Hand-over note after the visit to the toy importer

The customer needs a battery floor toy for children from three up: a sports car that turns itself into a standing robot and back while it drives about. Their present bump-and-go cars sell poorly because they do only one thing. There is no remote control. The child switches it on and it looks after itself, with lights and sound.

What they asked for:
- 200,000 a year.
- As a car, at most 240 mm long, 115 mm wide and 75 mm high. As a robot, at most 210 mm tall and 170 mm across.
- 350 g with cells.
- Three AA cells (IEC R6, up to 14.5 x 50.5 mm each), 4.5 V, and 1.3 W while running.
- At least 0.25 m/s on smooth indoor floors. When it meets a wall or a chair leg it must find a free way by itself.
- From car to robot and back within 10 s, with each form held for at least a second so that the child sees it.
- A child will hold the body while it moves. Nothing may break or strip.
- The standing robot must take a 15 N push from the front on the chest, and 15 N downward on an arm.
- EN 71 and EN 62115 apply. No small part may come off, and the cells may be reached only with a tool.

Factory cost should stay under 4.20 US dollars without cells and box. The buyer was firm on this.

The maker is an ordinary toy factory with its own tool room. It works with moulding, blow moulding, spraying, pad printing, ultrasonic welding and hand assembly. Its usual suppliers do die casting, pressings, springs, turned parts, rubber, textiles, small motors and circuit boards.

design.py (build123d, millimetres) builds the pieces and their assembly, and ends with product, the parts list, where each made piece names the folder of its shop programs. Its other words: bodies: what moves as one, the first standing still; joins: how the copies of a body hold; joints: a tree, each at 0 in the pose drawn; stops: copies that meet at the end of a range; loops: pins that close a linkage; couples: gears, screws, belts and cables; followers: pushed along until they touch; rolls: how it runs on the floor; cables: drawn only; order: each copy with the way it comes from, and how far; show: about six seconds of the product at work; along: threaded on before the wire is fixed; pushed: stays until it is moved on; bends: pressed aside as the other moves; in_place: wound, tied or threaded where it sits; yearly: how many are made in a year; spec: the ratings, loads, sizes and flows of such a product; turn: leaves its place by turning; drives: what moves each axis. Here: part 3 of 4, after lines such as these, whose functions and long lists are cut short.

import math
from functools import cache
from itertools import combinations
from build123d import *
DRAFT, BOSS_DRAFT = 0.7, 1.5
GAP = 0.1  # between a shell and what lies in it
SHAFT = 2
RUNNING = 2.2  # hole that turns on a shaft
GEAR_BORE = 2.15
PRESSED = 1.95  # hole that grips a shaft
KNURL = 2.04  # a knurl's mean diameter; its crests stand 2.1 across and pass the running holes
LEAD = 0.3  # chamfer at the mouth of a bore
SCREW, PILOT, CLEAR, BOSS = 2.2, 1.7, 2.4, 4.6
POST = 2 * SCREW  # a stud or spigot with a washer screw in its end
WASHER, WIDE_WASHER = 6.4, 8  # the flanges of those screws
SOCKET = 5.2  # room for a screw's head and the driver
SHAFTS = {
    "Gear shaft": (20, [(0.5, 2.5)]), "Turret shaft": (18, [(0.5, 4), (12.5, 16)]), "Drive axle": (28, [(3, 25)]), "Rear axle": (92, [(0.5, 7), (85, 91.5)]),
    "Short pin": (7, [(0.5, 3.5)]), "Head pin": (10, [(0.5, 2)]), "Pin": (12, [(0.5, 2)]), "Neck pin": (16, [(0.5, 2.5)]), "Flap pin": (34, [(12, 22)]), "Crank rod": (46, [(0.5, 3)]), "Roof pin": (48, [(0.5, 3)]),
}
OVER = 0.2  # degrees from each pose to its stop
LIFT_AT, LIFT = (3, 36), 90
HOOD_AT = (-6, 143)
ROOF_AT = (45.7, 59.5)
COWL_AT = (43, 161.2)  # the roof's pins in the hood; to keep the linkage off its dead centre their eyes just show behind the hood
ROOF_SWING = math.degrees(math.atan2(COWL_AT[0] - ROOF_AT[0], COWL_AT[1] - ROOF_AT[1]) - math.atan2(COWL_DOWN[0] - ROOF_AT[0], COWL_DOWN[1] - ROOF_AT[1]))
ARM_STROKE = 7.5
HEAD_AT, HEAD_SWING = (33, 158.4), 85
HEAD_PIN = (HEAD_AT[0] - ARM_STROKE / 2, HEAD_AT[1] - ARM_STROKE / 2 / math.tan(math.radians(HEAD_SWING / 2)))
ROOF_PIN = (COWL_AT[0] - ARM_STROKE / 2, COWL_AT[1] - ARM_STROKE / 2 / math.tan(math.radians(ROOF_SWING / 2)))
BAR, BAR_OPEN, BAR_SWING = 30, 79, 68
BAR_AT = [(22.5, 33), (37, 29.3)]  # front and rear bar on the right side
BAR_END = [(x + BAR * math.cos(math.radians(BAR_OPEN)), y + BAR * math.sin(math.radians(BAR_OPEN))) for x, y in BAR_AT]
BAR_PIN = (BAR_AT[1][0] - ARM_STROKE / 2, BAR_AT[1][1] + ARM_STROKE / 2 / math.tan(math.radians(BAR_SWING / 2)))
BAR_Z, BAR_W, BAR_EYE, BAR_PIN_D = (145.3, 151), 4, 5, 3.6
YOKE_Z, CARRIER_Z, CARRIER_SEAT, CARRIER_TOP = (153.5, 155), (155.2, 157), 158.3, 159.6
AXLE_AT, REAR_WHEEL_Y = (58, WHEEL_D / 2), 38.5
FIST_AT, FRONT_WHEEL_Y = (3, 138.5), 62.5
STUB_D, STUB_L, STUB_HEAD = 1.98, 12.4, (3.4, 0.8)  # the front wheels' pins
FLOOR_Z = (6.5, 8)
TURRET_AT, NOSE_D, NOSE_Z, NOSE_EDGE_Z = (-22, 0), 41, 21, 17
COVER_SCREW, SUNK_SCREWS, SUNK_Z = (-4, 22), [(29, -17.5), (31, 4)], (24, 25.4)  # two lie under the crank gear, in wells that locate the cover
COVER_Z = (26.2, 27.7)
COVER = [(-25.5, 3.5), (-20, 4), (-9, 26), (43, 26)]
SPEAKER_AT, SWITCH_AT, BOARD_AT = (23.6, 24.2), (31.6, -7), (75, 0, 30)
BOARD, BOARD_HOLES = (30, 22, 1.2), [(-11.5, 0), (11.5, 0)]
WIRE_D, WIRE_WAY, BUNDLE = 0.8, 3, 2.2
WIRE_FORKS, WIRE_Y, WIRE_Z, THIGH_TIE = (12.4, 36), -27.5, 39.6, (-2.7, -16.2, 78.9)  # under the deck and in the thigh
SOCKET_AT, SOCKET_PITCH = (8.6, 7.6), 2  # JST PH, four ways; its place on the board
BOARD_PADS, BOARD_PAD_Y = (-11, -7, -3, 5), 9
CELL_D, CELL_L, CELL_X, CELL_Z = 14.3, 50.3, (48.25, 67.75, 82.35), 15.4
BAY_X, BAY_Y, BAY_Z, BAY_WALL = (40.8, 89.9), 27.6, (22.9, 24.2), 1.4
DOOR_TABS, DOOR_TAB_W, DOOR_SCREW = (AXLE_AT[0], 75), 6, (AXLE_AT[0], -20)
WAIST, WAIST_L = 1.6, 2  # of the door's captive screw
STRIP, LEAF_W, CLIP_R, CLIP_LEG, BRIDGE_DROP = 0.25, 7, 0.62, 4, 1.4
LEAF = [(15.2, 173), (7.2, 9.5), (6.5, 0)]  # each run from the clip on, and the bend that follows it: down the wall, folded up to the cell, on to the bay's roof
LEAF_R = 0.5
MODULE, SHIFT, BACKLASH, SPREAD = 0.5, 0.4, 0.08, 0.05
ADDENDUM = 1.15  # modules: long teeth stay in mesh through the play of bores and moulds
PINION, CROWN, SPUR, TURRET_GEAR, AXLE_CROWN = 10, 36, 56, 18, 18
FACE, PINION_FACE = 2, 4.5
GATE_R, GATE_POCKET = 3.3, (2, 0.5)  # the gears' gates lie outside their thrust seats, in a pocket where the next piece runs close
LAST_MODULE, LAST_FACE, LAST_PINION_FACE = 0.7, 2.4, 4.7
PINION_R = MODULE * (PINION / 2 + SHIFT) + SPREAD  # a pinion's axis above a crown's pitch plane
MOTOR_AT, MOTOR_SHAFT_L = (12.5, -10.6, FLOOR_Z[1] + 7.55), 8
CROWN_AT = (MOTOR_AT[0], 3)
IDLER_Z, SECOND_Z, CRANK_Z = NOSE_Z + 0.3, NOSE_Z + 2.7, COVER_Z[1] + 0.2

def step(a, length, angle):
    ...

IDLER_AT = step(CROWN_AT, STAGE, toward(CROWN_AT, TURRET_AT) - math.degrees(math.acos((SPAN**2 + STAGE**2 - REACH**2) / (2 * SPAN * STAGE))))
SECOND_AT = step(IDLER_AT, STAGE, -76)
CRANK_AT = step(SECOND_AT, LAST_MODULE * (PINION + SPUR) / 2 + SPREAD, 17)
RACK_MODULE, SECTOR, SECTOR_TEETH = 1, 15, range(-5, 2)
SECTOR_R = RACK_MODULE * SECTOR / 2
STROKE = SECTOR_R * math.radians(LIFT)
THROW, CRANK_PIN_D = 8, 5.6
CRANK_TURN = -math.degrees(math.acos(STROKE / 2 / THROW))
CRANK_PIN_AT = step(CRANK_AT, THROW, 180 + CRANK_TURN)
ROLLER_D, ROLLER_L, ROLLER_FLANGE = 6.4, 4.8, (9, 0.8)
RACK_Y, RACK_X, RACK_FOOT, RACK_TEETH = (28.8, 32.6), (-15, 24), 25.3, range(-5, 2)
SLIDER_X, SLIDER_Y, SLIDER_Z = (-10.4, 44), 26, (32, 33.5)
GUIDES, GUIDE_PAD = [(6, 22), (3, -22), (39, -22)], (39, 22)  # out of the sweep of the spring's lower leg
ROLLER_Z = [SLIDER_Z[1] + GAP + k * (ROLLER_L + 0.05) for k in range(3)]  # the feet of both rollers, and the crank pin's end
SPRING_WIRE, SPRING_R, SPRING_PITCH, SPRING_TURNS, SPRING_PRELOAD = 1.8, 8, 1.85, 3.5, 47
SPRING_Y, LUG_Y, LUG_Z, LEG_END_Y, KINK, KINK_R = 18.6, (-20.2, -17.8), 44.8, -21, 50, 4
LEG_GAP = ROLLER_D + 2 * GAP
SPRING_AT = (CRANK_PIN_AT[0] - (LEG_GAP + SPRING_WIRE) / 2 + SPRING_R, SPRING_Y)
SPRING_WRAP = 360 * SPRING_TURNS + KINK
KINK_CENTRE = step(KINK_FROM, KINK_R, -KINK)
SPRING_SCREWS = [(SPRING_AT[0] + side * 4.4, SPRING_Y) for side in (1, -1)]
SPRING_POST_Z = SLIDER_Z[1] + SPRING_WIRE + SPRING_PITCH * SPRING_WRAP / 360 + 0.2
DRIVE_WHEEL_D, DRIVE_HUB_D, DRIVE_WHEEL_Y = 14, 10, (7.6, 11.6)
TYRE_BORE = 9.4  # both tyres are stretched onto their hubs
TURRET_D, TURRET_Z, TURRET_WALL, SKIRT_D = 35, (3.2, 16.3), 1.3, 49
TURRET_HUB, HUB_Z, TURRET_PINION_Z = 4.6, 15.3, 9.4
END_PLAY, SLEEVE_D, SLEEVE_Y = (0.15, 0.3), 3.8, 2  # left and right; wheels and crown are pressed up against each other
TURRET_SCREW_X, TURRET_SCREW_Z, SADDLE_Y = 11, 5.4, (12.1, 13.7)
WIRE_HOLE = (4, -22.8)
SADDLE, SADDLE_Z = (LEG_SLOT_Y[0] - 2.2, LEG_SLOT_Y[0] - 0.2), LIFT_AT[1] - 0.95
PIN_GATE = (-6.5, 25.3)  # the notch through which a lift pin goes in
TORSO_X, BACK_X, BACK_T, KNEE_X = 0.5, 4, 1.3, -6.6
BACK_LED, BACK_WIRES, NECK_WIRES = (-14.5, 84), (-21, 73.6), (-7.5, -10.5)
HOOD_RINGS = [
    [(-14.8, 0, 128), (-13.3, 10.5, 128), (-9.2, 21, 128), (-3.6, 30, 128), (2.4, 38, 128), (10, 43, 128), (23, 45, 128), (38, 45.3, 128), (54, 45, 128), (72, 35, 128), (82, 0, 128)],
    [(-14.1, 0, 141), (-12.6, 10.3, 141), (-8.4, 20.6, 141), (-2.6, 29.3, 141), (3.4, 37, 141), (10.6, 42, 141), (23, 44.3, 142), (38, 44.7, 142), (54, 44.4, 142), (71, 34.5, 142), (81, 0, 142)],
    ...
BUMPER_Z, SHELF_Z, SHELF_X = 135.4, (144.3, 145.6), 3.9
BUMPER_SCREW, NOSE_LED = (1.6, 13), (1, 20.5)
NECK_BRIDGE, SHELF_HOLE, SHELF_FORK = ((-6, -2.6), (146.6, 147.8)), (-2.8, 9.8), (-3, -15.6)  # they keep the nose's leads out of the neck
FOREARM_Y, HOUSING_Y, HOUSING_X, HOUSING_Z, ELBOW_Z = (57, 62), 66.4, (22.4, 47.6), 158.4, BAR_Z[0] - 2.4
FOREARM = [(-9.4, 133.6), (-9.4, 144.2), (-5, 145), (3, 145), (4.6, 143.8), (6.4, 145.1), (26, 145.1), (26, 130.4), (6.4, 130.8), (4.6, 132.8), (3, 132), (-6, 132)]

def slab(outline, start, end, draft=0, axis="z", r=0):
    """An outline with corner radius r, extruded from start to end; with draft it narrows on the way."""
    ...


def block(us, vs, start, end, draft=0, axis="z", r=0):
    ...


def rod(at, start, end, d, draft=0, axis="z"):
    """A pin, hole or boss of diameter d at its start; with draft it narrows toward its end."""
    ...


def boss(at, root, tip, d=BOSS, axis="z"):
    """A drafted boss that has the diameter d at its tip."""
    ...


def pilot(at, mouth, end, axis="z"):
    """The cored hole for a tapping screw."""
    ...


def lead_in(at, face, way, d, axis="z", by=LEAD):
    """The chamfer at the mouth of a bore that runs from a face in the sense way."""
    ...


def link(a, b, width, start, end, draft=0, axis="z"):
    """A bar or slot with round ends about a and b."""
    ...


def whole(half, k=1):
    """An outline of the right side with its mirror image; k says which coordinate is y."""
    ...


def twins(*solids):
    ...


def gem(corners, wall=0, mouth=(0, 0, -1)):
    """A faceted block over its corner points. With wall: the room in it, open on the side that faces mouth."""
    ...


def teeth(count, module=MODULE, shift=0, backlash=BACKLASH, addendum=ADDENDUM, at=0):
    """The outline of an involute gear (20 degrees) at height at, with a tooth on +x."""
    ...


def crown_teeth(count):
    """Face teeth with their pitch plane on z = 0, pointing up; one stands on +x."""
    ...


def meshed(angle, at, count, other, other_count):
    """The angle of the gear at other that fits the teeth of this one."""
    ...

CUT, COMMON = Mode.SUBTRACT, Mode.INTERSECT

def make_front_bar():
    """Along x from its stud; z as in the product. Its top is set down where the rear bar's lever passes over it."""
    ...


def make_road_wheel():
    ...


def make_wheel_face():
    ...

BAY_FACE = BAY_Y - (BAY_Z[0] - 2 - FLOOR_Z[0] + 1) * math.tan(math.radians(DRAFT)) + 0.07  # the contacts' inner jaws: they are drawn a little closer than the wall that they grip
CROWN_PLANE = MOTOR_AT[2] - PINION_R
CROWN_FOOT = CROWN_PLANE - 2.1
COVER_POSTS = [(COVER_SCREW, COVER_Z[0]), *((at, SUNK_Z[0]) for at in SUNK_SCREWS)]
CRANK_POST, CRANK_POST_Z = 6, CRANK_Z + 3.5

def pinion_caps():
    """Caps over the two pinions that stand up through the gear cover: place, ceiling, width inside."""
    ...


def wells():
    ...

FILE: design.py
def make_gear_cover():
    z0, z1 = COVER_Z
    x, z = LIFT_AT
    with BuildPart() as cover:
        add(slab(whole(COVER), z0, z1, r=1.5))
        add([rod(at, z1, top + 1.2, d + 2.5, DRAFT) for at, top, d in pinion_caps()])
        add([rod(at, z0 - 1, top, d, DRAFT) for at, top, d in pinion_caps()], mode=CUT)
        add(rod(CRANK_AT, z1, SLIDER_Z[0], LAST_MODULE * (SPUR + 2 * (ADDENDUM - SHIFT)) + 0.6), mode=CUT)
        post = rod(CRANK_AT, z1, CRANK_POST_Z, CRANK_POST)
        add([rod(CRANK_AT, z1, CRANK_Z - 0.05, 18), post.chamfer(LEAD, None, post.edges().sort_by(Axis.Z)[-1:])])
        add([boss(at, z1, SLIDER_Z[0] - 0.05, POST + 1.6) for at in GUIDES] + [rod(at, SLIDER_Z[0] - 0.05, SLIDER_Z[1] + 0.15, POST) for at in GUIDES] + [boss(GUIDE_PAD, z1, SLIDER_Z[0] - 0.05, 2.6)])
        # ears under the lift pins
        add(twins(block((x - 6, x + 3.5), (SLIDER_Y - 2, SADDLE[1]), z0, z1), block((x - 4.5, x + 3.5), SADDLE, z1, z - RUNNING / 2, DRAFT)))
        # wells for two screws, whose skirts go over the chassis' posts
        add([rod(at, z0, SUNK_Z[0] - 1, SOCKET + 2.4, DRAFT) for at in SUNK_SCREWS])
        add([*wells(), *(room for at in SUNK_SCREWS for room in (rod(at, SUNK_Z[0] - 2, SUNK_Z[0], BOSS + 0.15), lead_in(at, SUNK_Z[0] - 1, 1, BOSS + 0.15)))], mode=CUT)
        # fingers that hold motor and switch down, and a collar over the crown wheel
        add([block((MOTOR_AT[0] + 2, MOTOR_AT[0] + 3.4), (-25.5, -20), z0, MOTOR_AT[2] + 7.6), rod(CROWN_AT, z0, IDLER_Z + FACE + 0.5, 4.4)])
        add([block((SWITCH_AT[0] - 3, SWITCH_AT[0] + 3), (y - 0.7, y + 0.7), z0, FLOOR_Z[1] + 8.05, DRAFT) for y in (SWITCH_AT[1] - 2.5, SWITCH_AT[1] + 2.5)])
        add([rod(at, 20, 40, CLEAR) for at, _ in COVER_POSTS] + [pilot(at, SLIDER_Z[1] + 0.15, z0) for at in GUIDES] + [pilot(CRANK_AT, CRANK_POST_Z, z0)], mode=CUT)
        mouths = [(TURRET_AT, z0), (CROWN_AT, IDLER_Z + FACE + 0.5), *((at, top) for at, top, _ in pinion_caps())]
        add([room for at, face in mouths for room in (rod(at, 20, 40, GEAR_BORE), lead_in(at, face, 1, GEAR_BORE))], mode=CUT)
    return cover.part


def make_battery_door():
    z0, z1 = FLOOR_Z
    with BuildPart() as door:
        add(block((BAY_X[0] + 0.3, BAY_X[1] - 0.3), (-BAY_Y + 0.3, BAY_Y - 0.3), z1, z0, r=1))
        for x in DOOR_TABS:
            add(block((x - DOOR_TAB_W / 2, x + DOOR_TAB_W / 2), (BAY_Y - 2.2, BAY_Y + 3.2), z1, z1 + 1.3))
        add(rod(DOOR_SCREW, 0, 10, WAIST + 0.3), mode=CUT)  # under the thread's size: the screw stays in the door
    return door.part


def contact(cells):
    """A clip over the bay's wall with a folded leaf for each cell, whose tip snaps under the roof. Origin: the wall's inner face at its top; the bay lies at -y."""
    outside = 2 * CLIP_R
    runs = [(CLIP_LEG, 180, CLIP_R), *((length, -angle, LEAF_R) for length, angle in LEAF)]
    at, way, faces = (outside + STRIP / 2, -CLIP_LEG), 90, {1: [], -1: []}
    for length, angle, inner in runs:
        end = step(at, length, way)
        centre = step(end, inner + STRIP / 2, way + math.copysign(90, angle))
        for side, edges in faces.items():
            point = lambda p, heading: Vector(0, *step(p, STRIP / 2, heading + 90 * side))
            edges.append(Edge.make_line(point(at, way), point(end, way)))
            if angle:
                edges.append(Edge.make_three_point_arc(*(point(step(centre, inner + STRIP / 2, way + t * angle - math.copysign(90, angle)), way + t * angle) for t in (0, 0.5, 1))))
        at, way = step(centre, inner + STRIP / 2, way + angle - math.copysign(90, angle)), way + angle
    ends = [Edge.make_line(faces[1][k] @ t, faces[-1][k] @ t) for k, t in ((0, 0), (-1, 1))]
    leaf = Solid.extrude(Face(Wire(faces[1] + faces[-1] + ends)), (LEAF_W, 0, 0))
    with BuildPart() as strip:
        add([leaf.moved(Pos(x - LEAF_W / 2, 0, 0)) for x in cells])
        if len(cells) > 1:
            add(block((cells[0], cells[-1]), (-CLIP_LEG, -BRIDGE_DROP), outside, outside + STRIP, axis="y"))
    return strip.part


def make_end_contact():
    return contact([0])


def make_wide_contact():
    return contact([0, CELL_X[1] - CELL_X[0]])


def make_narrow_contact():
    return contact([0, CELL_X[2] - CELL_X[1]])


# ---- gears: axis z, a tooth on +x
def make_pinion():
    with BuildPart() as gear:
        extrude(teeth(PINION, shift=SHIFT), amount=PINION_FACE, dir=(0, 0, 1))
        Hole(PRESSED / 2)
        add([lead_in((0, 0), 0, 1, PRESSED), lead_in((0, 0), PINION_FACE, -1, PRESSED)], mode=CUT)
    return gear.part


def make_turret_gear():
    with BuildPart() as gear:
        extrude(teeth(TURRET_GEAR, shift=SHIFT), amount=FACE + 0.3, dir=(0, 0, 1))
        add(rod((0, 0), FACE, COVER_Z[0] - IDLER_Z - 0.2, 4.4))
        Hole(PRESSED / 2)
        add(lead_in((0, 0), 0, 1, PRESSED), mode=CUT)
    return gear.part


def cluster(module, face):
    """A wheel with the pinion of the next stage on it."""
    with BuildPart() as gear:
        extrude(teeth(SPUR, shift=-SHIFT), amount=FACE, dir=(0, 0, 1))
        add(rod((0, 0), FACE - 0.6, FACE, MODULE * SPUR - 4.5) - rod((0, 0), 0, FACE, module * (PINION + 4)), mode=CUT)
        extrude(teeth(PINION, module, SHIFT, at=FACE), amount=face, dir=(0, 0, 1))
        Hole(GEAR_BORE / 2)
        add([lead_in((0, 0), 0, 1, GEAR_BORE), rod((GATE_R, 0), 0, GATE_POCKET[1], GATE_POCKET[0])], mode=CUT)
    return gear.part


def make_spur_gear():
    return cluster(MODULE, PINION_FACE)


def make_second_gear():
    return cluster(LAST_MODULE, LAST_PINION_FACE)


def make_crank_gear():
    pin, (shoulder, _, top) = (-THROW, 0), (z - CRANK_Z for z in ROLLER_Z)
    with BuildPart() as gear:
        extrude(teeth(SPUR, LAST_MODULE, -SHIFT), amount=LAST_FACE, dir=(0, 0, 1))
        add(rod((0, 0), LAST_FACE - 0.7, LAST_FACE, LAST_MODULE * SPUR - 6) - link((0, 0), pin, CRANK_POST + 6, 0, LAST_FACE), mode=CUT)
        add([link((0, 0), pin, CRANK_POST + 3, LAST_FACE, CRANK_POST_Z - CRANK_Z - GAP), rod(pin, LAST_FACE, shoulder, CRANK_PIN_D, DRAFT), rod(pin, shoulder, top, POST + GAP, DRAFT)])
        chamfer(gear.edges().group_by(Axis.Z)[-1], LEAD)
        add([rod((0, 0), -1, 5, CRANK_POST + GAP), lead_in((0, 0), 0, 1, CRANK_POST + GAP), pilot(pin, top, top - 6), rod(pin, 0, shoulder - 1.5, 2.4, DRAFT)], mode=CUT)
    return gear.part


def make_crank_roller():
    """One for each leg of the spring; its flange keeps the leg down."""
    d, t = ROLLER_FLANGE
    with BuildPart() as roller:
        add([rod((0, 0), 0, ROLLER_L, ROLLER_D), rod((0, 0), ROLLER_L - t, ROLLER_L, d)])
        Hole(POST / 2 + GAP)
    return roller.part


def make_crown_wheel():
    """Its pitch plane is z = 0."""
    foot, top = CROWN_FOOT - CROWN_PLANE, IDLER_Z - 0.4 - CROWN_PLANE
    with BuildPart() as gear:
        add([rod((0, 0), -0.75, foot, MODULE * CROWN + 2.2), *crown_teeth(CROWN), boss((0, 0), -0.75, top, 6.5)])
        extrude(teeth(PINION, shift=SHIFT, at=top), amount=FACE + 0.7, dir=(0, 0, 1))
        Hole(GEAR_BORE / 2)
        add(lead_in((0, 0), foot, 1, GEAR_BORE), mode=CUT)
    return gear.part


def make_axle_crown():
    """Its pitch plane is z = 0."""
    with BuildPart() as gear:
        add([rod((0, 0), -0.75, -2, MODULE * AXLE_CROWN + 2.1), *crown_teeth(AXLE_CROWN), rod((0, 0), -2, PINION_R - DRIVE_WHEEL_Y[0], 4.4), boss((0, 0), -0.75, PINION_R + SLEEVE_Y, SLEEVE_D)])
        Hole(PRESSED / 2)
        add(lead_in((0, 0), PINION_R + SLEEVE_Y, -1, PRESSED), mode=CUT)
    return gear.part


# ---- slider and its spring
def slider_web():
    return gem([(x, y + lean, z) for lean, z, shrink in ((0, SLIDER_Z[1], 0.2), (0.4, RACK_FOOT, 0)) for x in (13 + shrink, RACK_X[1] - shrink) for y in (SLIDER_Y + 0.3, SLIDER_Y + 1.9)])


def make_slider():
    z0, z1 = SLIDER_Z
    pitch, line = math.pi * RACK_MODULE, LIFT_AT[1] - SECTOR_R
    root, flank = line - 1.25 * RACK_MODULE, math.tan(math.radians(20)) * RACK_MODULE
    x = CRANK_PIN_AT[0]
    with BuildPart() as slider:
        add(block(SLIDER_X, (0.4 - SLIDER_Y, SLIDER_Y - 0.4), z0, z1, r=3))
        rack = [slab([(c - w, h) for w, h in ((pitch / 4 - 0.1 + 1.25 * flank, root), (pitch / 4 - 0.1 - flank, line + RACK_MODULE), (-pitch / 4 + 0.1 + flank, line + RACK_MODULE), (-pitch / 4 + 0.1 - 1.25 * flank, root))], *RACK_Y, axis="y") for c in (LIFT_AT[0] + pitch * (k + 0.5) for k in RACK_TEETH)]
        add(twins(*rack, block(RACK_X, RACK_Y, RACK_FOOT, root), slider_web(), block((13.2, RACK_X[1] - 0.2), (SLIDER_Y - 1, SLIDER_Y + 1), z0, z1), block((13, RACK_X[1]), (SLIDER_Y + 1.5, RACK_Y[0] + 1), RACK_FOOT, root)))
        # the window lets the crank go round wherever the slider is held
        with BuildSketch(Plane.XY.offset(z0 - 1)):
            with Locations((x, CRANK_AT[1])):
                SlotCenterToCenter(STROKE, 2 * THROW + CRANK_PIN_D + 1)
        extrude(amount=4, mode=CUT)
        add([link((gx - STROKE - 0.5, gy), (gx + 0.5, gy), POST + 0.25, z0 - 1, z1 + 1) for gx, gy in GUIDES], mode=CUT)
        add(block((SLIDER_X[0] - 1, GUIDES[1][0]), (-SLIDER_Y, GUIDES[1][1]), z0 - 1, z1 + 1), mode=CUT)  # this guide only holds the plate down
        add([rod(SPRING_AT, z1, SPRING_POST_Z, 2 * SPRING_R - SPRING_WIRE - 0.3, DRAFT), block((x - LEG_GAP / 2 - 0.02, x + LEG_GAP / 2 + GAP), LUG_Y, z1, LUG_Z, DRAFT, r=0.8)])
        add(rod(SPRING_AT, SPRING_POST_Z, z1, 2 * SPRING_R - SPRING_WIRE - 2.9, DRAFT), mode=CUT)
        add([rod(at, z1, SPRING_POST_Z, POST + 0.4, DRAFT) for at in SPRING_SCREWS])
        add([pilot(at, SPRING_POST_Z, z1 + 1.5) for at in SPRING_SCREWS], mode=CUT)
    return slider.part

def make_hairpin_spring():
    """A left-hand coil on z = 0 about the origin; both legs point to -y, the upper one through a kink."""
    low, rise, count, end = SPRING_WIRE / 2, SPRING_PITCH * SPRING_WRAP / 360, round(SPRING_WRAP / 30), LEG_END_Y - SPRING_Y
    section = lambda at, z, heading, climb=0: Wire.make_circle(SPRING_WIRE / 2, Plane((*at, z), x_dir=(*step((0, 0), 1, heading + 90), 0), z_dir=(*step((0, 0), 1, heading), climb)))
    turn = lambda k: 180 - SPRING_WRAP * k / count
    coil = [section(step((0, 0), SPRING_R, turn(k)), low + rise * k / count, turn(k) - 90, (0 < k < count) * SPRING_PITCH / (2 * math.pi * SPRING_R)) for k in range(count + 1)]
    kink = [section(step(KINK_CENTRE, KINK_R, 180 - KINK * t), low + rise, -90 - KINK * t) for t in (1, 0.75, 0.5, 0.25, 0)]
    tips = [section((-SPRING_R, end), low, 90), section((KINK_CENTRE[0] - KINK_R, end), low + rise, -90)]
    runs = [[tips[0], coil[0]], *(coil[k : k + 5] for k in range(0, count, 4)), [coil[-1], kink[0]], kink, [kink[-1], tips[1]]]
    with BuildPart() as spring:
        add(Solid(Shell([Face(tip) for tip in tips] + [face for run in runs for face in Shell.make_loft(run).faces()])))
    return spring.part


# ---- turret: about the z axis, heights as in the product
def turret_cup(wall=0):
    return rod((0, 0), TURRET_Z[0] - bool(wall), TURRET_Z[1] - wall, TURRET_D - 2 * wall, 2 * DRAFT)


def turret_well():
    """The chassis' boss reaches down into it, for a longer bearing."""
    return rod((0, 0), TURRET_Z[1] + 1, HUB_Z, TURRET_HUB + 4.2)


def make_turret():
    axle = DRIVE_WHEEL_D / 2
    with BuildPart() as turret:
        add(turret_cup())
        add(turret_cup(TURRET_WALL), mode=CUT)
        add(rod((0, 0), TURRET_Z[1] - 1, TURRET_PINION_Z + PINION_FACE + 0.2, TURRET_HUB + 6.4))
        add(turret_well(), mode=CUT)
        add(rod((0, 0), HUB_Z, NOSE_Z, TURRET_HUB + 0.05, DRAFT))
        chamfer(turret.edges().group_by(Axis.Z)[-1], LEAD)
        add(twins(block((-3, 3), SADDLE_Y, TURRET_Z[1] - 1, axle, DRAFT)) + [boss((side * TURRET_SCREW_X, 0), TURRET_Z[1] - 1, TURRET_SCREW_Z) for side in (1, -1)])
        add([rod((0, axle), 0, -15, GEAR_BORE, axis="y"), rod((0, axle), 0, 15, GEAR_BORE + 0.2, axis="y")], mode=CUT)  # the right end has play, which eases the wheel that must skid
        add([rod((0, 0), 10, 25, GEAR_BORE), lead_in((0, 0), NOSE_Z, -1, GEAR_BORE), *(pilot((side * TURRET_SCREW_X, 0), TURRET_SCREW_Z, TURRET_Z[1] - 3) for side in (1, -1))], mode=CUT)
    return turret.part


def make_turret_cover():
    z1, axle = TURRET_Z[0], DRIVE_WHEEL_D / 2
    z0, (y0, y1) = z1 - 1.3, DRIVE_WHEEL_Y
    with BuildPart() as cover:
        add(rod((0, 0), z0, FLOOR_Z[0] - 0.7, SKIRT_D, 2 * DRAFT))
        add(rod((0, 0), FLOOR_Z[0], z1, SKIRT_D - 2.8, DRAFT), mode=CUT)
        bore = TURRET_D - 2 * TURRET_WALL - 0.2
        add(rod((0, 0), z1, z1 + 1.2, bore, 10) - rod((0, 0), z1, z1 + 2, bore - 2.4))  # its pilot in the cup
        add(twins(block((-3, 3), (SADDLE_Y[0] + 0.3, SADDLE_Y[1] + GAP), z1, axle - 0.05, DRAFT)) + [rod((side * TURRET_SCREW_X, 0), z1, TURRET_SCREW_Z, SOCKET + 2.4) for side in (1, -1)])
        add([rod((side * TURRET_SCREW_X, 0), 0, TURRET_SCREW_Z - 1.3, SOCKET) for side in (1, -1)] + [rod((side * TURRET_SCREW_X, 0), 0, 9, CLEAR) for side in (1, -1)], mode=CUT)
        add([rod((0, axle), -15, 15, GEAR_BORE, axis="y"), *twins(block((-6.6, 6.6), (y0 - 0.4, y1 + 0.4), 0, z1 + 0.1)), block((-4.6, 4.6), (-PINION_R - 2.6, -PINION_R + 1), 0, z1 + 0.1)], mode=CUT)
    return cover.part


def make_drive_hub():
    width = DRIVE_WHEEL_Y[1] - DRIVE_WHEEL_Y[0]
    with BuildPart() as hub:
        add(rod((0, 0), 0, width, DRIVE_HUB_D))
        add(rod((0, 0), width, 1.3, DRIVE_HUB_D - 2.4, DRAFT), mode=CUT)
        add(boss((0, 0), 1, SADDLE_Y[0] - DRIVE_WHEEL_Y[0] - END_PLAY[0], 4))
        Hole(PRESSED / 2)
        add(lead_in((0, 0), 0, 1, PRESSED), mode=CUT)
    return hub.part


def make_skid_wheel():
    """The right drive wheel, with a tyre like the left one. Lying across from the crown it pulls most: at a wall it slips first, and the turret swings round on the left one."""
    width, end = DRIVE_WHEEL_Y[1] - DRIVE_WHEEL_Y[0], SLEEVE_Y - DRIVE_WHEEL_Y[0]
    with BuildPart() as wheel:
        add(rod((0, 0), 0, width, DRIVE_HUB_D))
        add(rod((0, 0), width, 1.5, DRIVE_HUB_D - 2.4, DRAFT), mode=CUT)
        add([boss((0, 0), 1, SADDLE_Y[0] - DRIVE_WHEEL_Y[0] - END_PLAY[1], 4), boss((0, 0), 0, end, SLEEVE_D)])
        Hole(PRESSED / 2)
        add(lead_in((0, 0), end, 1, PRESSED), mode=CUT)
    return wheel.part


def make_drive_tyre():
    width = DRIVE_WHEEL_Y[1] - DRIVE_WHEEL_Y[0]
    with BuildPart() as tyre:
        add(rod((0, 0), 0, width, DRIVE_WHEEL_D))
        fillet(tyre.edges().filter_by(GeomType.CIRCLE), 0.8)
        Hole(TYRE_BORE / 2)
        add([lead_in((0, 0), face, way, TYRE_BORE, by=0.5) for face, way in ((0, 1), (width, -1))], mode=CUT)
    return tyre.part


def make_stub_pin():
    with BuildPart() as pin:
        add([rod((0, 0), 0, STUB_L, STUB_D), rod((0, 0), 0, -STUB_HEAD[1], STUB_HEAD[0])])
        chamfer(pin.edges().group_by(Axis.Z)[-1], 0.2)
        fillet(pin.edges().group_by(Axis.Z)[0], 0.3)
    return pin.part


def make_board():
    with BuildPart() as board:
        with BuildSketch():
            RectangleRounded(*BOARD[:2], 1)
            with Locations(*BOARD_HOLES):
                Circle(CLEAR / 2, mode=CUT)
        extrude(amount=BOARD[2])
    return board.part


# ---- bought parts
def make_shaft(length, knurls):
    with BuildPart() as shaft:
        add(rod((0, 0), 0, length, SHAFT))
        chamfer(shaft.edges().filter_by(GeomType.CIRCLE), 0.2)
        for start, end in knurls:
            add(rod((0, 0), start, end, KNURL))
    return shaft.part


def make_socket():
    """JST B4B-PH-K, without its pins; the notch in its wall takes the plug's key."""
    with BuildPart() as socket:
        add(block((-4.95, 4.95), (-2.25, 2.25), 0, 6))
        add([block((-4.4, 4.4), (-1.7, 1.7), 1.4, 7), block((-2.4, 2.4), (-3, 0), 2, 7)], mode=CUT)
    return socket.part


def make_plug():
    """JST PHR-4, in its socket's coordinates."""
    with BuildPart() as plug:
        add([block((-4.41, 4.41), (-1.71, 1.71), 1.4, 6.1), block((-4.9, 4.9), (-2.25, 2.25), 6.1, 8), block((-2.2, 2.2), (-2.25, 0), 3, 6.1)])
        with Locations((0, 0, 8)):
            with GridLocations(SOCKET_PITCH, 0, 4, 1):
                Hole(0.7, 2)
    return plug.part


def make_screw(length, point=0.3, washer=0, waist=0):
    """A pan-head tapping screw with a cross recess; washer: the diameter of its flange; waist: the length without thread."""
    with BuildPart() as screw:
        with BuildSketch(Plane.XZ):
            flange = [(washer / 2, 0), (washer / 2, 0.5), (2.1, 0.5)] if washer else [(2.1, 0)]
            neck = [(SCREW / 2, -waist), (WAIST / 2, -waist), (WAIST / 2, 0)] if waist else [(SCREW / 2, 0)]
            Polygon((0, -length), (max(0.2, SCREW / 2 - point), -length), (SCREW / 2, point - length), *neck, *flange, (2.1, 1.06), (1.4, 1.83), (0, 1.83), align=None)
        revolve(axis=Axis.Z)
        add([block((-1.1, 1.1), (-0.25, 0.25), 0.8, 2), block((-0.25, 0.25), (-1.1, 1.1), 0.8, 2)], mode=CUT)
    return screw.part


def make_cell():
    with BuildPart() as cell:
        add(rod((0, 0), 0, CELL_L - 1.2, CELL_D))
        chamfer(cell.edges().filter_by(GeomType.CIRCLE), 0.45)
        add(rod((0, 0), CELL_L - 1.2, CELL_L, 5.1))
    return cell.part


def make_led():
    with BuildPart() as led:
        add(rod((0, 0), 1, 5.16, 3))
        fillet(led.edges().group_by(Axis.Z)[-1], 1.4)
        add([rod((0, 0), 0, 1, 3.8), *(block((x - 0.25, x + 0.25), (-0.25, 0.25), -4, 0) for x in (-1.25, 1.25))])
    return led.part


def make_motor():
    """Size 130: the can's front is z = 0, the shaft points to +z."""
    with BuildPart() as motor:
        for size, top, length in ((0, 0, 20), (1, -20, 5)):
            with BuildSketch(Plane.XY.offset(top)):
                Circle((20.1 - size) / 2)
                Rectangle(21, 15.1 - size, mode=COMMON)
            extrude(amount=-length)
        fillet(motor.faces().sort_by(Axis.Z)[-1].edges(), 0.9)
        add([rod((0, 0), 0, 1.6, 6.1), rod((0, 0), -25, -26.5, 6.1), *(block((x - 0.2, x + 0.2), (-1, 1), -25, -28) for x in (-MOTOR_TAG, MOTOR_TAG))])
        add(rod((0, 0), -2.6, 2, SHAFT + 0.04), mode=CUT)
    return motor.part


MOTOR_TAG = 6.6


def make_motor_shaft():
    with BuildPart() as shaft:
        add(rod((0, 0), -2.5, MOTOR_SHAFT_L, SHAFT))
        chamfer(shaft.edges().group_by(Axis.Z)[-1], 0.2)
    return shaft.part


def make_capacitor():
    """A ceramic disc above the motor's rear bearing, in the motor's coordinates; its leads lie on the tags."""
    with BuildPart() as capacitor:
        add(rod((0, 5.6), -25.2, -26.8, 4.4))
        fillet(capacitor.edges().filter_by(GeomType.CIRCLE), 0.7)
        add([link((side * 1.2, 5), (side * MOTOR_TAG, 1.25), 0.5, -25.75, -26.25) for side in (1, -1)])
    return capacitor.part


def make_speaker():
    """28 mm: the rim's front is z = 0, the magnet points to +z."""
    with BuildPart() as speaker:
        with BuildSketch(Plane.XZ):
            Polygon((0, 1.2), (4.8, 2), (11.2, 0.6), (12, 0.6), (12, 0), (14, 0), (14, 1.1), (11.7, 1.1), (11.4, 3.1), (6.75, 3.1), (6.75, 4.6), (6.3, 5), (0, 5), align=None)
        revolve(axis=Axis.Z)
        add(block((7.1, 10.7), (-2.6, 2.6), 3.1, 3.8))  # solder pads
    return speaker.part


def make_tie(bundle):
    """A cable tie 2.5 wide, closed round a bundle along z; its head lies at -x, -y."""
    r = bundle / 2
    with BuildPart() as tie:
        with BuildSketch():
            for size, mode in ((r + 1, Mode.ADD), (r, CUT)):
                Circle(size, mode=mode)
                Rectangle(size, size, align=Align.MAX, mode=mode)
        extrude(amount=1.25, both=True)
        add(block((-r - 3, 2 - r), (-r - 3.6, -r), -2.35, 2.35, r=0.4))
    return tie.part


SWITCH_PINS, SWITCH_TRAVEL = (-4.7, 0, 4.7), 4


def make_switch():
    """The lever's side is z = 0 and looks down."""
    with BuildPart() as switch:
        add([block((-6.35, 6.35), (-3.45, 3.45), 0, 7.2), block((-6.15, 6.15), (-3.25, 3.25), 7.2, 8), *(block((x - 0.6, x + 0.6), (-0.2, 0.2), 8, 11.2) for x in SWITCH_PINS)])
        add(block((-4.1, 4.1), (-1.6, 1.6), 0, 1), mode=CUT)
    return switch.part


def make_switch_lever():
    with BuildPart() as lever:
        add(block((-SWITCH_TRAVEL, 0), (-1.5, 1.5), -4, 0.95))
    return lever.part


# ---- places
def along_y(x, y, z, side=1):
    """A piece's z axis laid along +y or -y."""
    return Pos(x, y, z) * Rot(-90 * side, 0, 0)


def along_x(x, y, z):
    return Pos(x, y, z) * Rot(0, 90, 0)


def turned(at, z, angle=0):
    return Pos(*at, z) * Rot(0, 0, angle)


def from_below(at, z):
    return Pos(*at, z) * Rot(180, 0, 0)


SECOND_TURN = meshed(CRANK_TURN, CRANK_AT, SPUR, SECOND_AT, PINION)
IDLER_TURN = meshed(SECOND_TURN, SECOND_AT, SPUR, IDLER_AT, PINION)
CROWN_TURN = meshed(IDLER_TURN, IDLER_AT, SPUR, CROWN_AT, PINION)
TURRET_GEAR_TURN = meshed(IDLER_TURN, IDLER_AT, SPUR, TURRET_AT, TURRET_GEAR)
MOTOR_TURN = -90 + 180 / PINION - (CROWN_TURN + 90) * CROWN / PINION
MOTOR = Pos(*MOTOR_AT) * Rot(-90, 0, 0) * Rot(0, 0, 180)
HERE, SIDES = Location(), (1, -1)
DRIVE_AXLE_Z = DRIVE_WHEEL_D / 2


# ---- the product
def copies(name, *numbers):
    return [f"{name}-{k}" for k in numbers]


def ones(*names):
    return [f"{name}-1" for name in names]


def made(material, finish, *names, **more):
    return {name: {"folder": name.lower().replace(" ", "_"), "material": material, "finish": finish, **more} for name in names}


def joined(how, holders):
    return [[part, holder, how] for holder, parts in holders.items() for part in parts]


def hinge(name, on, moves, at, axis, limits=None):
    return {"name": name, "type": "hinge", "on": on, "moves": moves, "at": list(at), "axis": axis, **({"range": limits} if limits else {})}


def put(way, travel, *names):
    return {"put": list(names), "from": list(way), "travel": travel}


def group(name, first, *steps):
    return {"group": name, "steps": [{"put": [first]}, *steps]}


def shaft_name(length, knurls):
    stretches = " and ".join(f"{start} to {end}" for start, end in knurls)
    return f"steel shaft {SHAFT} x {length}, knurled from {stretches}"


def tapping(length, waist=0):
    return [{"male": True, "d": SCREW, "pitch": -0.8, "from": [0, 0, -waist], "to": [0, 0, -length]}]


def wire(colour, *points):
    """A lead through its points; a body's name before them says what carries them."""
    run, body = [], "base"
    for p in points:
        body, run = (p, run) if isinstance(p, str) else (body, run + [(body, Vector(p))])
    legs = [(q - p).normalized() for (_, p), (_, q) in zip(run, run[1:])]
    return {"d": WIRE_D, "finish": f"{colour} plastic", "through": [[body, list(p), list((a + b).normalized())] for (body, p), a, b in zip(run, legs[:1] + legs, legs + legs[-1:])]}


def beside(pole, *points):
    """The way of one lead of a pair."""
    return [(x + 0.3 * pole, y + 0.4 * pole, z + 0.2 * pole) for x, y, z in points]


def up_the_leg(pole, pair):
    """Four leads in one bundle: from the plug in a loop through the tail, long enough to lay the shell beside the chassis; forward in the forks under the deck; and in a free bow into the left thigh."""
    (x, y), (v, z), (a, b, c), (front, rear), (u, w, top) = WIRE_HOLE, BACK_WIRES, THIGH_TIE, WIRE_FORKS, plug_way(1 + pair + (pole > 0))
    lay = lambda *points: [(p + 0.3 * pair, q + 0.4 * pole, r + 0.4 * pair) for p, q, r in points]
    loop = lay((80, 16, 44), (72, 25, 43), (63, 22, 43), (60, 10, 44), (66, -3, 45), (76, -12, 44), (74, -23, 43), (62, -26, 43), (50, WIRE_Y + 1, 42))
    deck = lay((rear + 2, WIRE_Y, WIRE_Z), (rear - 2, WIRE_Y, WIRE_Z), (front + 6, WIRE_Y, WIRE_Z), (front - 1, WIRE_Y, WIRE_Z), (x + 3.6, y - 1.8, 39), (x, y, 41.4), (x, y, 44.6), (2, -19.6, 48.6), (-1.2, -14, 49.6))
    bow = lay((13.4, -9.6, 55.6), (11.6, -13, 66), (BACK_X + 2.6, v + 1.6, z - 0.8), (TORSO_X, v, z), (a + 0.9, b - 2.2, z + 0.8), (a, b, c - 2), (a, b, c + 1.6))
    return [(u, w, top), (u, w, top + 2), *loop, *deck, "torso", *bow]


X, Y, Z = [1, 0, 0], [0, 1, 0], [0, 0, 1]
UP, DOWN, RIGHT, LEFT, AHEAD, BEHIND = Z, [0, 0, -1], Y, [0, -1, 0], [-1, 0, 0], X
HANDS = [("Right", "right", 1, 1), ("Left", "left", 2, -1)]
WHITE, BLACK, BLUE, GREY, IVORY, RED, SMOKE = (f"{colour} plastic" for colour in ("#f1f1f3", "#17181a", "#2f55c8", "#66696e", "#efeee6", "#a3121c", "#24423a"))
GEAR_RATIO = SPUR / PINION
pad = lambda k, side: (BOARD_AT[0] + BOARD_PADS[k], side * BOARD_PAD_Y, BOARD_AT[2] + BOARD[2])
motor_tag = lambda side: (MOTOR_AT[0] + side * MOTOR_TAG, MOTOR_AT[1] - 27.5, MOTOR_AT[2] + 1)
switch_pin = lambda k: (SWITCH_AT[0] + SWITCH_PINS[k], SWITCH_AT[1], FLOOR_Z[1] + 11.2)
clip_top = lambda k, side: (CELL_X[k], side * (BAY_FACE + CLIP_R), BAY_Z[1] + CLIP_R + STRIP)
plug_way = lambda k: (BOARD_AT[0] + SOCKET_AT[0] + (1.5 - k) * SOCKET_PITCH, BOARD_AT[1] + SOCKET_AT[1], BOARD_AT[2] + BOARD[2] + 8)
nose_lead = lambda side, pole: (NOSE_LED[0], side * NOSE_LED[1] + pole * 1.25, SHELF_Z[0] - 5)
CYCLE = [(-2 * CRANK_TURN, 0, 1.8), (180, STROKE, 2), (180 - 2 * CRANK_TURN, STROKE, 1.8), (360, 0, 2)]  # crank, slider, seconds: robot, fold, car, rise
on_y = lambda at: (at[0], 0, at[1])

product = {
    "name": "Transforming robot car",
    "yearly": 200000,
    "pieces": {
        **made("ABS", WHITE, "Rear shell", "Torso front", "Hood", "Flap", "Roof", "Right door", "Left door", "Right forearm", "Left forearm", "Right rear bar", "Left rear bar"),
        **made("PA66 GF30", WHITE, "Front bar"),  # a push on the arm puts 53 MPa on it, too much for ABS
        **made("ABS", BLACK, "Chassis", "Tail panel", "Gear cover", "Battery door", "Drive hub", "Road wheel", "Torso back", "Bumper", "Right carrier", "Left carrier"),
        **made("ABS", GREY, "Head", "Wheel face", "Turret cover"),
        **made("ABS", BLUE, "Belt", "Grille"),
        **made("PC", RED, "Nose lens", "Belly", "Right knee cap", "Left knee cap", "Right tail lens", "Left tail lens"),
        **made("PC", SMOKE, "Rear window", "Glazing"),
        **made("acetal (POM)", IVORY, "Pinion", "Crown wheel", "Spur gear", "Second gear", "Crank gear", "Crank roller", "Turret gear", "Axle crown", "Slider"),
        **made("acetal (POM)", BLACK, "Arm slider", "Turret", "Skid wheel"),
        **made("TPE", "black rubber", "Drive tyre"),
        **made("phosphor bronze", "nickel", "End contact", "Wide contact", "Narrow contact", flexible=True),
        **made("spring steel", "spring steel", "Hairpin spring", flexible=True),  # patented wire, EN 10270-1 DH
        **made("cold-heading steel C10C", "nickel", "Stub pin"),
        **made("FR4", "green", "Board"),
        **{name: {"bought": shaft_name(length, knurls), "material": "steel", "finish": "nickel", "grams": round(0.0247 * length, 1)} for name, (length, knurls) in SHAFTS.items()},
        "Screw": {"bought": "TAPPING 2.2x6.5"},
        "Door screw": {"bought": "captive tapping screw 2.2 x 7 with a waist", "material": "steel", "finish": "nickel", "grams": 0.2, "threads": tapping(7, WAIST_L)},
        **{name: {"bought": f"flat-ended washer-head tapping screw 2.2 x 4.5, flange {d}", "material": "steel", "finish": "nickel", "grams": 0.3, "threads": tapping(4.5)} for name, d in (("Washer screw", WASHER), ("Wide screw", WIDE_WASHER))},
        "Socket": {"bought": "JST PH header B4B-PH-K, 4 ways, 2 A", "material": "pa66", "finish": "natural white nylon", "grams": 0.2},
        "Plug": {"bought": "JST PH keyed plug PHR-4 with crimp contacts, 2 A", "material": "pa66", "finish": "natural white nylon", "grams": 0.2},
        **{name: {"bought": "small nylon cable tie, 2.5 wide", "material": "pa66", "finish": "natural white nylon", "grams": 0.1} for name in ("Deck tie", "Thigh tie")},
        "Cell": {"bought": "CELL AA", "grams": 23.5},
        "Motor": {"bought": "DC motor 130, 3 to 6 V, 9100 rpm, knurled shaft", "material": "steel", "finish": "zinc steel", "grams": 20},
        "Motor shaft": {"bought": "DC motor 130, 3 to 6 V, 9100 rpm, knurled shaft", "material": "steel", "finish": "steel", "grams": 0.3},
        "Motor capacitor": {"bought": "ceramic disc capacitor 100 nF 50 V", "material": "ceramic", "finish": "#c98a3a plastic", "grams": 0.1},
        "Speaker": {"bought": "speaker 28 x 5, 8 ohm 0.5 W", "material": "steel", "finish": "zinc steel", "grams": 5.4},
        "Switch": {"bought": "slide switch SPDT 6 V 1 A", "material": "steel", "finish": "nickel", "grams": 1.2},
        "Switch lever": {"bought": "slide switch SPDT 6 V 1 A", "material": "plastic", "finish": BLACK, "grams": 0.1},
        "Nose LED": {"bought": "LED 3"},
        "White LED": {"bought": "LED 3"},
    },
    "bodies": {
        "base": ones("Chassis"),
        "switch": ones("Switch lever"),
        "rotor": ones("Motor shaft", "Pinion"),
        "crown": ones("Crown wheel"),
        "idler": ones("Spur gear"),
        "second gear": ones("Second gear"),
        "crank": ones("Crank gear") + ["Washer screw-4"],
        "lower roller": ["Crank roller-1"],
        "upper roller": ["Crank roller-2"],
        "slider": ones("Slider", "Hairpin spring") + copies("Wide screw", 2, 3),
        "turret": ones("Turret", "Turret cover") + copies("Screw", 8, 9),
        "turret shaft": ["Turret shaft-1", "Pinion-2", "Turret gear-1"],
        "drive wheels": ones("Drive axle", "Axle crown", "Drive hub", "Skid wheel") + copies("Drive tyre", 1, 2),
        "rear wheels": ones("Rear axle") + copies("Road wheel", 1, 2) + copies("Wheel face", 1, 2),
        "torso": ones("Torso front", "Torso back", "Belly", "Belt", "Right knee cap", "Left knee cap", "White LED", "Thigh tie") + copies("Short pin", 1, 2) + copies("Screw", 16, 17, 18, 19),
        "hood": ones("Hood", "Nose lens", "Grille", "Bumper", "Neck pin", "Right carrier", "Left carrier") + copies("Nose LED", 1, 2) + copies("Screw", 10, 11) + copies("Washer screw", 5, 6, 7, 8),
        "roof": ones("Roof", "Glazing", "Roof pin", "Crank rod") + copies("Short pin", 3, 4),
        "arm slider": ones("Arm slider"),
        "head": ones("Flap", "Head", "Flap pin", "Head pin"),
        **{f"{side} front bar": [f"Front bar-{k}", f"Wide screw-{3 + k}"] for _, side, k, _ in HANDS},
        **{f"{side} rear bar": [f"{Side} rear bar-1", f"Wide screw-{5 + k}"] for Side, side, k, _ in HANDS},
        **{f"{side} arm": [f"{Side} forearm-1", f"{Side} door-1", f"Screw-{11 + k}", *copies("Pin", 2 + k, 4 + k)] for Side, side, k, _ in HANDS},
        **{f"{side} wheel": [f"Road wheel-{2 + k}", f"Wheel face-{2 + k}", f"Stub pin-{k}"] for _, side, k, _ in HANDS},
    },
    "joins": [
        *joined("press", {
            "Chassis-1": ["Gear shaft-1", *copies("Pin", 1, 2)],
            "Motor shaft-1": ["Pinion-1"],
            "Turret shaft-1": ["Pinion-2", "Turret gear-1"],
            "Drive axle-1": ones("Axle crown", "Drive hub", "Skid wheel"),
            "Rear axle-1": copies("Road wheel", 1, 2),
            "Drive hub-1": ["Drive tyre-1"],
            "Skid wheel-1": ["Drive tyre-2"],
            "Socket-1": ["Plug-1"],
            **{f"Stub pin-{k}": [f"Road wheel-{2 + k}"] for k in (1, 2)},
            "Torso front-1": copies("Short pin", 1, 2),
            "Bumper-1": ["Neck pin-1"],
            "Flap-1": ones("Flap pin", "Head pin"),
            "Roof-1": ones("Roof pin", "Crank rod") + copies("Short pin", 3, 4),
            "Right forearm-1": copies("Pin", 3, 5),
            "Left forearm-1": copies("Pin", 4, 6),
        }),
        *joined("glue", {
            "Chassis-1": ["Speaker-1"],
            "Rear shell-1": ones("Tail panel", "Rear window", "Right tail lens", "Left tail lens"),
            **{f"Road wheel-{k}": [f"Wheel face-{k}"] for k in (1, 2, 3, 4)},
            "Torso front-1": ones("Belly", "Belt", "Right knee cap", "Left knee cap"),
            "Torso back-1": ["White LED-1"],
            "Hood-1": ones("Nose lens", "Grille"),
            "Bumper-1": copies("Nose LED", 1, 2),
            "Flap-1": ["Head-1"],
            "Roof-1": ["Glazing-1"],
        }),
        *joined("snap", {"Chassis-1": copies("End contact", 1, 2) + ones("Wide contact", "Narrow contact")}),
        ["Motor capacitor-1", "Motor-1", "solder"],
        ["Socket-1", "Board-1", "solder"],
    ],
    "joints": [
        {"name": "switch", "type": "slide", "on": "base", "moves": "switch", "at": [*SWITCH_AT, FLOOR_Z[1]], "axis": X, "range": [0, SWITCH_TRAVEL]},
        hinge("crank", "base", "crank", (*CRANK_AT, CRANK_Z), Z),
        *(hinge(f"{level} roller", "crank", f"{level} roller", (*CRANK_PIN_AT, z + ROLLER_L / 2), Z) for level, z in zip(("lower", "upper"), ROLLER_Z)),
        hinge("second gear", "base", "second gear", (*SECOND_AT, SECOND_Z), Z),
        hinge("idler", "base", "idler", (*IDLER_AT, IDLER_Z), Z),
        hinge("crown", "base", "crown", (*CROWN_AT, CROWN_PLANE), Z),
        hinge("rotor", "base", "rotor", MOTOR_AT, Y),
        hinge("turret shaft", "base", "turret shaft", (*TURRET_AT, NOSE_Z - 2), Z),
        hinge("turret", "turret shaft", "turret", (*TURRET_AT, NOSE_Z - 2), Z),  # its hub runs in the chassis; the angle is counted against its shaft, with which it turns while the wheels are blocked
        hinge("drive wheels", "turret", "drive wheels", (TURRET_AT[0], 0, DRIVE_AXLE_Z), Y),
        hinge("rear wheels", "base", "rear wheels", on_y(AXLE_AT), Y),
        {"name": "slider", "type": "slide", "on": "base", "moves": "slider", "at": [*GUIDES[0], SLIDER_Z[0]], "axis": X, "range": [0, STROKE]},
        hinge("lift", "base", "torso", on_y(LIFT_AT), Y, [-LIFT - OVER, OVER]),
        hinge("hood", "torso", "hood", on_y(HOOD_AT), Y, [-OVER, LIFT + OVER]),
        hinge("roof", "base", "roof", on_y(ROOF_AT), Y, [-ROOF_SWING - OVER, OVER]),
        {"name": "arm slider", "type": "slide", "on": "hood", "moves": "arm slider", "at": [*BAR_AT[1], YOKE_Z[0]], "axis": X, "range": [-GAP, ARM_STROKE + GAP]},
        hinge("head", "hood", "head", on_y(HEAD_AT), Y, [-HEAD_SWING - OVER, OVER]),
        *(joint for _, side, _, s in HANDS for joint in (
            hinge(f"{side} shoulder", "hood", f"{side} rear bar", (BAR_AT[1][0], s * BAR_AT[1][1], CARRIER_Z[0]), [0, 0, s], [-BAR_SWING - OVER, OVER]),
            hinge(f"{side} front bar", "hood", f"{side} front bar", (BAR_AT[0][0], s * BAR_AT[0][1], CARRIER_Z[0]), [0, 0, s], [-BAR_SWING - OVER, OVER]),
            hinge(f"{side} elbow", f"{side} rear bar", f"{side} arm", (BAR_END[1][0], s * BAR_END[1][1], sum(BAR_Z) / 2), [0, 0, s], [-OVER, BAR_SWING + OVER]),
            hinge(f"{side} wheel", f"{side} arm", f"{side} wheel", (FIST_AT[0], s * FOREARM_Y[1], FIST_AT[1]), Y))),
    ],
    # The rollers push the slider by the spring's legs. At each end of its way it stands, and they open a leg by 5 degrees.
    "followers": [{"joint": "slider", "between": ["Hairpin spring-1", *copies("Crank roller", 1, 2)], "pushed": True}],
    "bends": [["Hairpin spring-1", other] for other in [*copies("Crank roller", 1, 2), "Crank gear-1"]],
    "stops": [{"joint": f"{side} front bar", "at": OVER, "between": [f"Front bar-{k}", f"{Side} carrier-1"]} for Side, side, k, _ in HANDS]
    + [{"joint": "lift", "at": end, "between": ["Torso front-1", "Rear shell-1"]} for end in (-LIFT - OVER, OVER)],
    "loops": [
        {"between": ["hood", "roof"], "at": on_y(COWL_AT), "axis": Y},
        {"between": ["arm slider", "roof"], "type": "slot", "at": on_y(ROOF_PIN), "axis": Y, "along": Z},
        {"between": ["arm slider", "head"], "type": "slot", "at": on_y(HEAD_PIN), "axis": Y, "along": Z},
        *({"between": ["arm slider", f"{side} rear bar"], "type": "slot", "at": [BAR_PIN[0], s * BAR_PIN[1], sum(YOKE_Z) / 2], "axis": Z, "along": Y} for _, side, _, s in HANDS),
        *({"between": [f"{side} front bar", f"{side} arm"], "at": [BAR_END[0][0], s * BAR_END[0][1], sum(BAR_Z) / 2], "axis": Z} for _, side, _, s in HANDS),
    ],
    "couples": [
        {"follows": "second gear", "drive": "crank", "ratio": -GEAR_RATIO, "between": ["Second gear-1", "Crank gear-1"]},
        {"follows": "idler", "drive": "second gear", "ratio": -GEAR_RATIO, "between": ["Spur gear-1", "Second gear-1"]},
        {"follows": "crown", "drive": "idler", "ratio": -GEAR_RATIO, "between": ["Crown wheel-1", "Spur gear-1"]},
        {"follows": "rotor", "drive": "crown", "ratio": -CROWN / PINION, "between": ["Pinion-1", "Crown wheel-1"]},
        {"follows": "turret shaft", "drive": "idler", "ratio": -SPUR / TURRET_GEAR, "between": ["Turret gear-1", "Spur gear-1"]},
        {"follows": "drive wheels", "drive": "turret", "ratio": -PINION / AXLE_CROWN, "between": ["Axle crown-1", "Pinion-2"]},
        {"follows": "lift", "drive": "slider", "ratio": -LIFT / STROKE, "between": ["Torso front-1", "Slider-1"]},
    ],
    # One motor: on 4.5 V it runs free at 6800 rpm, gives 0.4 mN m at 5000 rpm and stalls at 1.5. Through 11.7 to 1 the wheels take 0.1 of that at 0.31 m/s, and up to 0.75 while the turret swings at a wall;
    # the rest reaches the crank through 632 to 1, at 66 % over four meshes. The crank needs 0.11 N m to lift, 0.17 for a moment on entering a rest, and 0.32 with the body held fast.
    "drives": [{"joint": "crank", "by": ["Motor-1", "Motor shaft-1"], "rated": 0.12, "peak": 0.55, "speed": 47}],
    # One rail: three AA cells, 4.5 V; 0.29 A running, 0.47 A with the motor stalled, 0.56 at the sound's peaks. The slide switch breaks its plus lead and is the only stop.
    # On the board a MOSFET against reversed cells and a 0.75 A resettable fuse against shorts feed the motor (0.14 A, 0.32 stalled) and the chip, which drives the speaker (0.08 A)
    # and four LEDs (0.07 A). The chassis' leads are soldered. The body's four end in one plug; a tie behind a fork holds them under the deck and one in the thigh, with 53 mm between for 45 needed.
    "cables": [
        wire("red", clip_top(0, 1), (47, 24, 26.8), (44, 14, 25.2), (39, 3, 25.1), (37, -2, 23.6), (36, -6.4, 22.8), (32.8, -7, 21.8), switch_pin(1)),
        wire("red", switch_pin(0), (26.7, -5.6, 21.4), (29.5, -1.8, 21.8), (35, -0.6, 22.2), (38.4, 4.6, 25), (44, 8, 25.2), (54, 11, 27.5), (60, 11, 31.5), (62.4, 10, 33.6), pad(0, 1)),
        wire("black", clip_top(2, -1), (82, -24, 27.5), (81, -13, 34), pad(3, -1)),
        *(wire(colour, pad(k, -1), *beside(pole, (64, -15, 33.5), (54, -20, 27.5), (44, -21, 25.2), (39, -22, 25.1), (35, -25, 23), (27, -33, 21), (22, -38.2, 20.6)), *[(11, -38.6, 20.6)] * k, motor_tag(-pole)) for colour, k, pole in (("orange", 0, -1), ("white", 1, 1))),
        *(wire("white", pad(k, 1), *beside(pole, (64, 15, 34), (54, 17, 27.5), (44, 17, 25.2), (39, 18, 25.1), (36.4, 19, 23), (33.4, 23.4, 17)), (SPEAKER_AT[0] + 8.9, SPEAKER_AT[1] + 1.5 * pole, FLOOR_Z[1] + 4.4)) for k, pole in ((1, -1), (2, 1))),
        *(wire(colour, *up_the_leg(pole, -1), (TORSO_X - 6.4, BACK_LED[0] - 1, BACK_LED[1] - 1.4 + 1.25 * pole), (TORSO_X - 5, BACK_LED[0], BACK_LED[1] + 1.25 * pole)) for colour, pole in (("white", -1), ("light grey", 1))),
        *(wire(colour, *up_the_leg(pole, 1), *beside(pole, (-2.4, -18, 84), (-1.6, -17.4, 89), (-1, -15.6, 93.4), (-1, -15.6, 100), (-1.2, -19, 107), (-2.4, -18.2, 115), (-6.8, -15.4, 122.6), (*NECK_WIRES, 128.4), (*NECK_WIRES, 132.4), (-7.2, NECK_WIRES[1], 137)),
               "hood", *beside(pole, (HOOD_AT[0] + 0.6, -10.8, 142), (SHELF_FORK[0], SHELF_FORK[1] + 1.4, 142.8), (SHELF_FORK[0], SHELF_FORK[1] - 1.4, 142.6), (-1.6, -19, 139.6)), nose_lead(-1, pole)) for colour, pole in (("light grey", -1), ("white", 1))),
        *(wire(colour, "hood", nose_lead(1, pole), *beside(pole, *whole([(-0.4, 15, 139.4), (*SHELF_HOLE, 143), (*SHELF_HOLE, 146), (-4.6, 6.6, 148.6), (-4.8, 0, 148.6)])), nose_lead(-1, pole)) for colour, pole in (("red", -1), ("white", 1))),
    ],
    "order": [
        {"put": ["Chassis-1"]},
        put(UP, 30, "End contact-1", "End contact-2", "Wide contact-1", "Narrow contact-1", "Speaker-1"),
        put(UP, 30, "Switch-1", "Switch lever-1"),
        put(RIGHT, 100, "Rear axle-1"),
        *(step for Side, side, k, s in HANDS for step in (group(f"{side} rear wheel", f"Road wheel-{k}", put([0, s, 0], 10, f"Wheel face-{k}")), put([0, s, 0], 20, f"@{side} rear wheel"))),
        put(DOWN, 25, "Turret-1"),
        group("turret shaft", "Turret shaft-1", put(UP, 10, "Turret gear-1")),
        put(UP, 25, "@turret shaft"),
        put(DOWN, 20, "Pinion-2"),
        group("axle", "Drive axle-1", put(LEFT, 20, "Axle crown-1"), put(RIGHT, 15, "Skid wheel-1"), put(LEFT, 15, "Drive hub-1"), put(LEFT, 15, "Drive tyre-1"), put(RIGHT, 15, "Drive tyre-2")),
        put(DOWN, 20, "@axle"),
        put(DOWN, 15, "Turret cover-1"),
        put(DOWN, 15, *copies("Screw", 8, 9)),
        put(UP, 30, "Gear shaft-1", *copies("Pin", 1, 2)),
        put(UP, 30, "Crown wheel-1"),
        {"group": "motor", "steps": [{"put": ["Motor-1", "Motor shaft-1"]}, put(RIGHT, 12, "Pinion-1"), put(UP, 10, "Motor capacitor-1")]},
        put(UP, 30, "@motor"),
        put(UP, 20, "Spur gear-1"),
        put(UP, 20, "Second gear-1"),
        put(UP, 30, "Gear cover-1"),
        put(UP, 15, *copies("Screw", 5, 6, 7)),
        put(UP, 15, "Crank gear-1"),
        put(UP, 15, "Wide screw-1"),
        put(UP, 20, "Slider-1"),
        put(UP, 15, *copies("Washer screw", 1, 2, 3)),
        *(put(UP, 15, roller) for roller in copies("Crank roller", 1, 2)),
        put(UP, 15, "Washer screw-4"),
        put(UP, 15, "Hairpin spring-1"),  # a fork holds its legs open until they are past the rollers' flanges
        put(UP, 15, *copies("Wide screw", 2, 3)),
        group("board", "Board-1", put(UP, 10, "Socket-1")),
        put(UP, 15, "@board"),
        put(UP, 15, *copies("Screw", 14, 15)),
        group("torso", "Torso front-1", put(RIGHT, 10, "Short pin-1"), put(LEFT, 10, "Short pin-2"), put(AHEAD, 15, *ones("Belly", "Right knee cap", "Left knee cap")), put(AHEAD, 15, "Belt-1"), {"put": ["Thigh tie-1"], "in_place": "tied"}, group("back", "Torso back-1", put(AHEAD, 10, "White LED-1")), put(BEHIND, 15, "@back"), put(BEHIND, 15, *copies("Screw", 16, 17, 18, 19))),
        group("body", "Rear shell-1", put(DOWN, 60, *ones("Rear window", "Right tail lens", "Left tail lens")), put(BEHIND, 15, "Tail panel-1"), {"put": ["@torso"], "path": [[0, 0, -2.4], [PIN_GATE[0] - LIFT_AT[0], 0, 0], [0, 0, 30]]}, {"put": ["Deck tie-1"], "in_place": "tied"}),
        put(UP, 15, "Plug-1"),  # with the shell lying beside the chassis; the contacts are pushed into the plug once the leads are through the deck
        put(UP, 50, "@body"),
        put(DOWN, 40, *copies("Screw", 1, 2, 3, 4)),
        group("head", "Flap-1", put(AHEAD, 15, "Head-1"), put(RIGHT, 15, "Head pin-1")),
        group("roof", "Roof-1", put([math.sin(math.radians(ROOF_SWING + 180)), 0, math.cos(math.radians(ROOF_SWING + 180))], 25, "Glazing-1"), put(RIGHT, 50, "Crank rod-1")),
        *(group(f"{side} arm", f"{Side} forearm-1", put([0, -s, 0], 20, f"Front bar-{k}", f"{Side} rear bar-1"), put(DOWN, 20, *copies("Pin", 2 + k, 4 + k)), put([0, -s, 0], 15, f"Stub pin-{k}"), put([0, s, 0], 15, f"Road wheel-{2 + k}"), put([0, s, 0], 10, f"Wheel face-{2 + k}"), put([0, s, 0], 15, f"{Side} door-1"), put([0, -s, 0], 10, f"Screw-{11 + k}")) for Side, side, k, s in HANDS),
        group("shoulders", "Arm slider-1", put(DOWN, 15, "@right arm", "@left arm"), put(UP, 15, "Right carrier-1", "Left carrier-1"), put(UP, 10, *copies("Wide screw", 4, 5, 6, 7)), put(UP, 20, "@head"), put(RIGHT, 35, "Flap pin-1"),
              {"put": ["@roof"], "path": [[0, 0, 2.5], [30, 0, 0]]}, put(RIGHT, 10, "Short pin-3"), put(LEFT, 10, "Short pin-4")),
        group("bumper", "Bumper-1", put(DOWN, 10, "Nose LED-1", "Nose LED-2")),
        group("chest", "Hood-1", {"put": ["Nose lens-1"], "path": [[2.1, 0, 0], [0, 0, -30]]}, put(AHEAD, 10, "Grille-1"), put(DOWN, 20, "@bumper"), put(DOWN, 20, *copies("Screw", 10, 11)), put(DOWN, 50, "@shoulders"), put(DOWN, 20, *copies("Washer screw", 5, 6, 7, 8))),
        put(UP, 20, "@chest"),
        put(RIGHT, 40, "Neck pin-1"),
        put(LEFT, 60, "Roof pin-1"),
        *(put(DOWN, 25, cell) for cell in copies("Cell", 1, 2, 3)),
        {"put": ["Battery door-1"], "turn": {"at": [0, BAY_Y, FLOOR_Z[1]], "axis": X, "angle": 12}, "path": [[0, -4, -0.9], [0, 0, -15]]},
        put(DOWN, 15, "Door screw-1"),
    ],
    "rolls": {"along": AHEAD, "wheels": [["rear wheels", "Road wheel-1"], ["drive wheels", "Drive tyre-1"]], "driven_by": "drive wheels"},
    "show": [{"light": True, "seconds": 0.4}, *({"move": {"crank": crank, "slider": slider, "turret": crank * GEAR_RATIO**2 * SPUR / TURRET_GEAR}, "seconds": seconds, "steady": True} for crank, slider, seconds in CYCLE)],

    "spec": {
        "grams": 350,
        "volts": 4.5,
        "watts": 1.3,
        # a small child's push on the chest and on an arm, five times the toy's weight
        "loads": [{"on": "Hood-1", "newtons": 15, "way": BEHIND, "at": [HOOD_RINGS[1][0][0], 0, HOOD_AT[1]]}, {"on": "Right forearm-1", "newtons": 15, "way": DOWN, "at": [FIST_AT[0], FOREARM_Y[1], FOREARM[3][1]]}],
        "work": [{"drive": "crank", "by": "motor", "out": "lift", "travel": LIFT, "newtons": 95, "rated": 120}],
    },
}

if __name__ == "__main__":
    pinion, roller, wheel, wheel_face, front_bar, tyre = make_pinion(), make_crank_roller(), make_road_wheel(), make_wheel_face(), make_front_bar(), make_drive_tyre()
    stub_pin, end_contact, cell, led, tie = make_stub_pin(), make_end_contact(), make_cell(), make_led(), make_tie(BUNDLE)
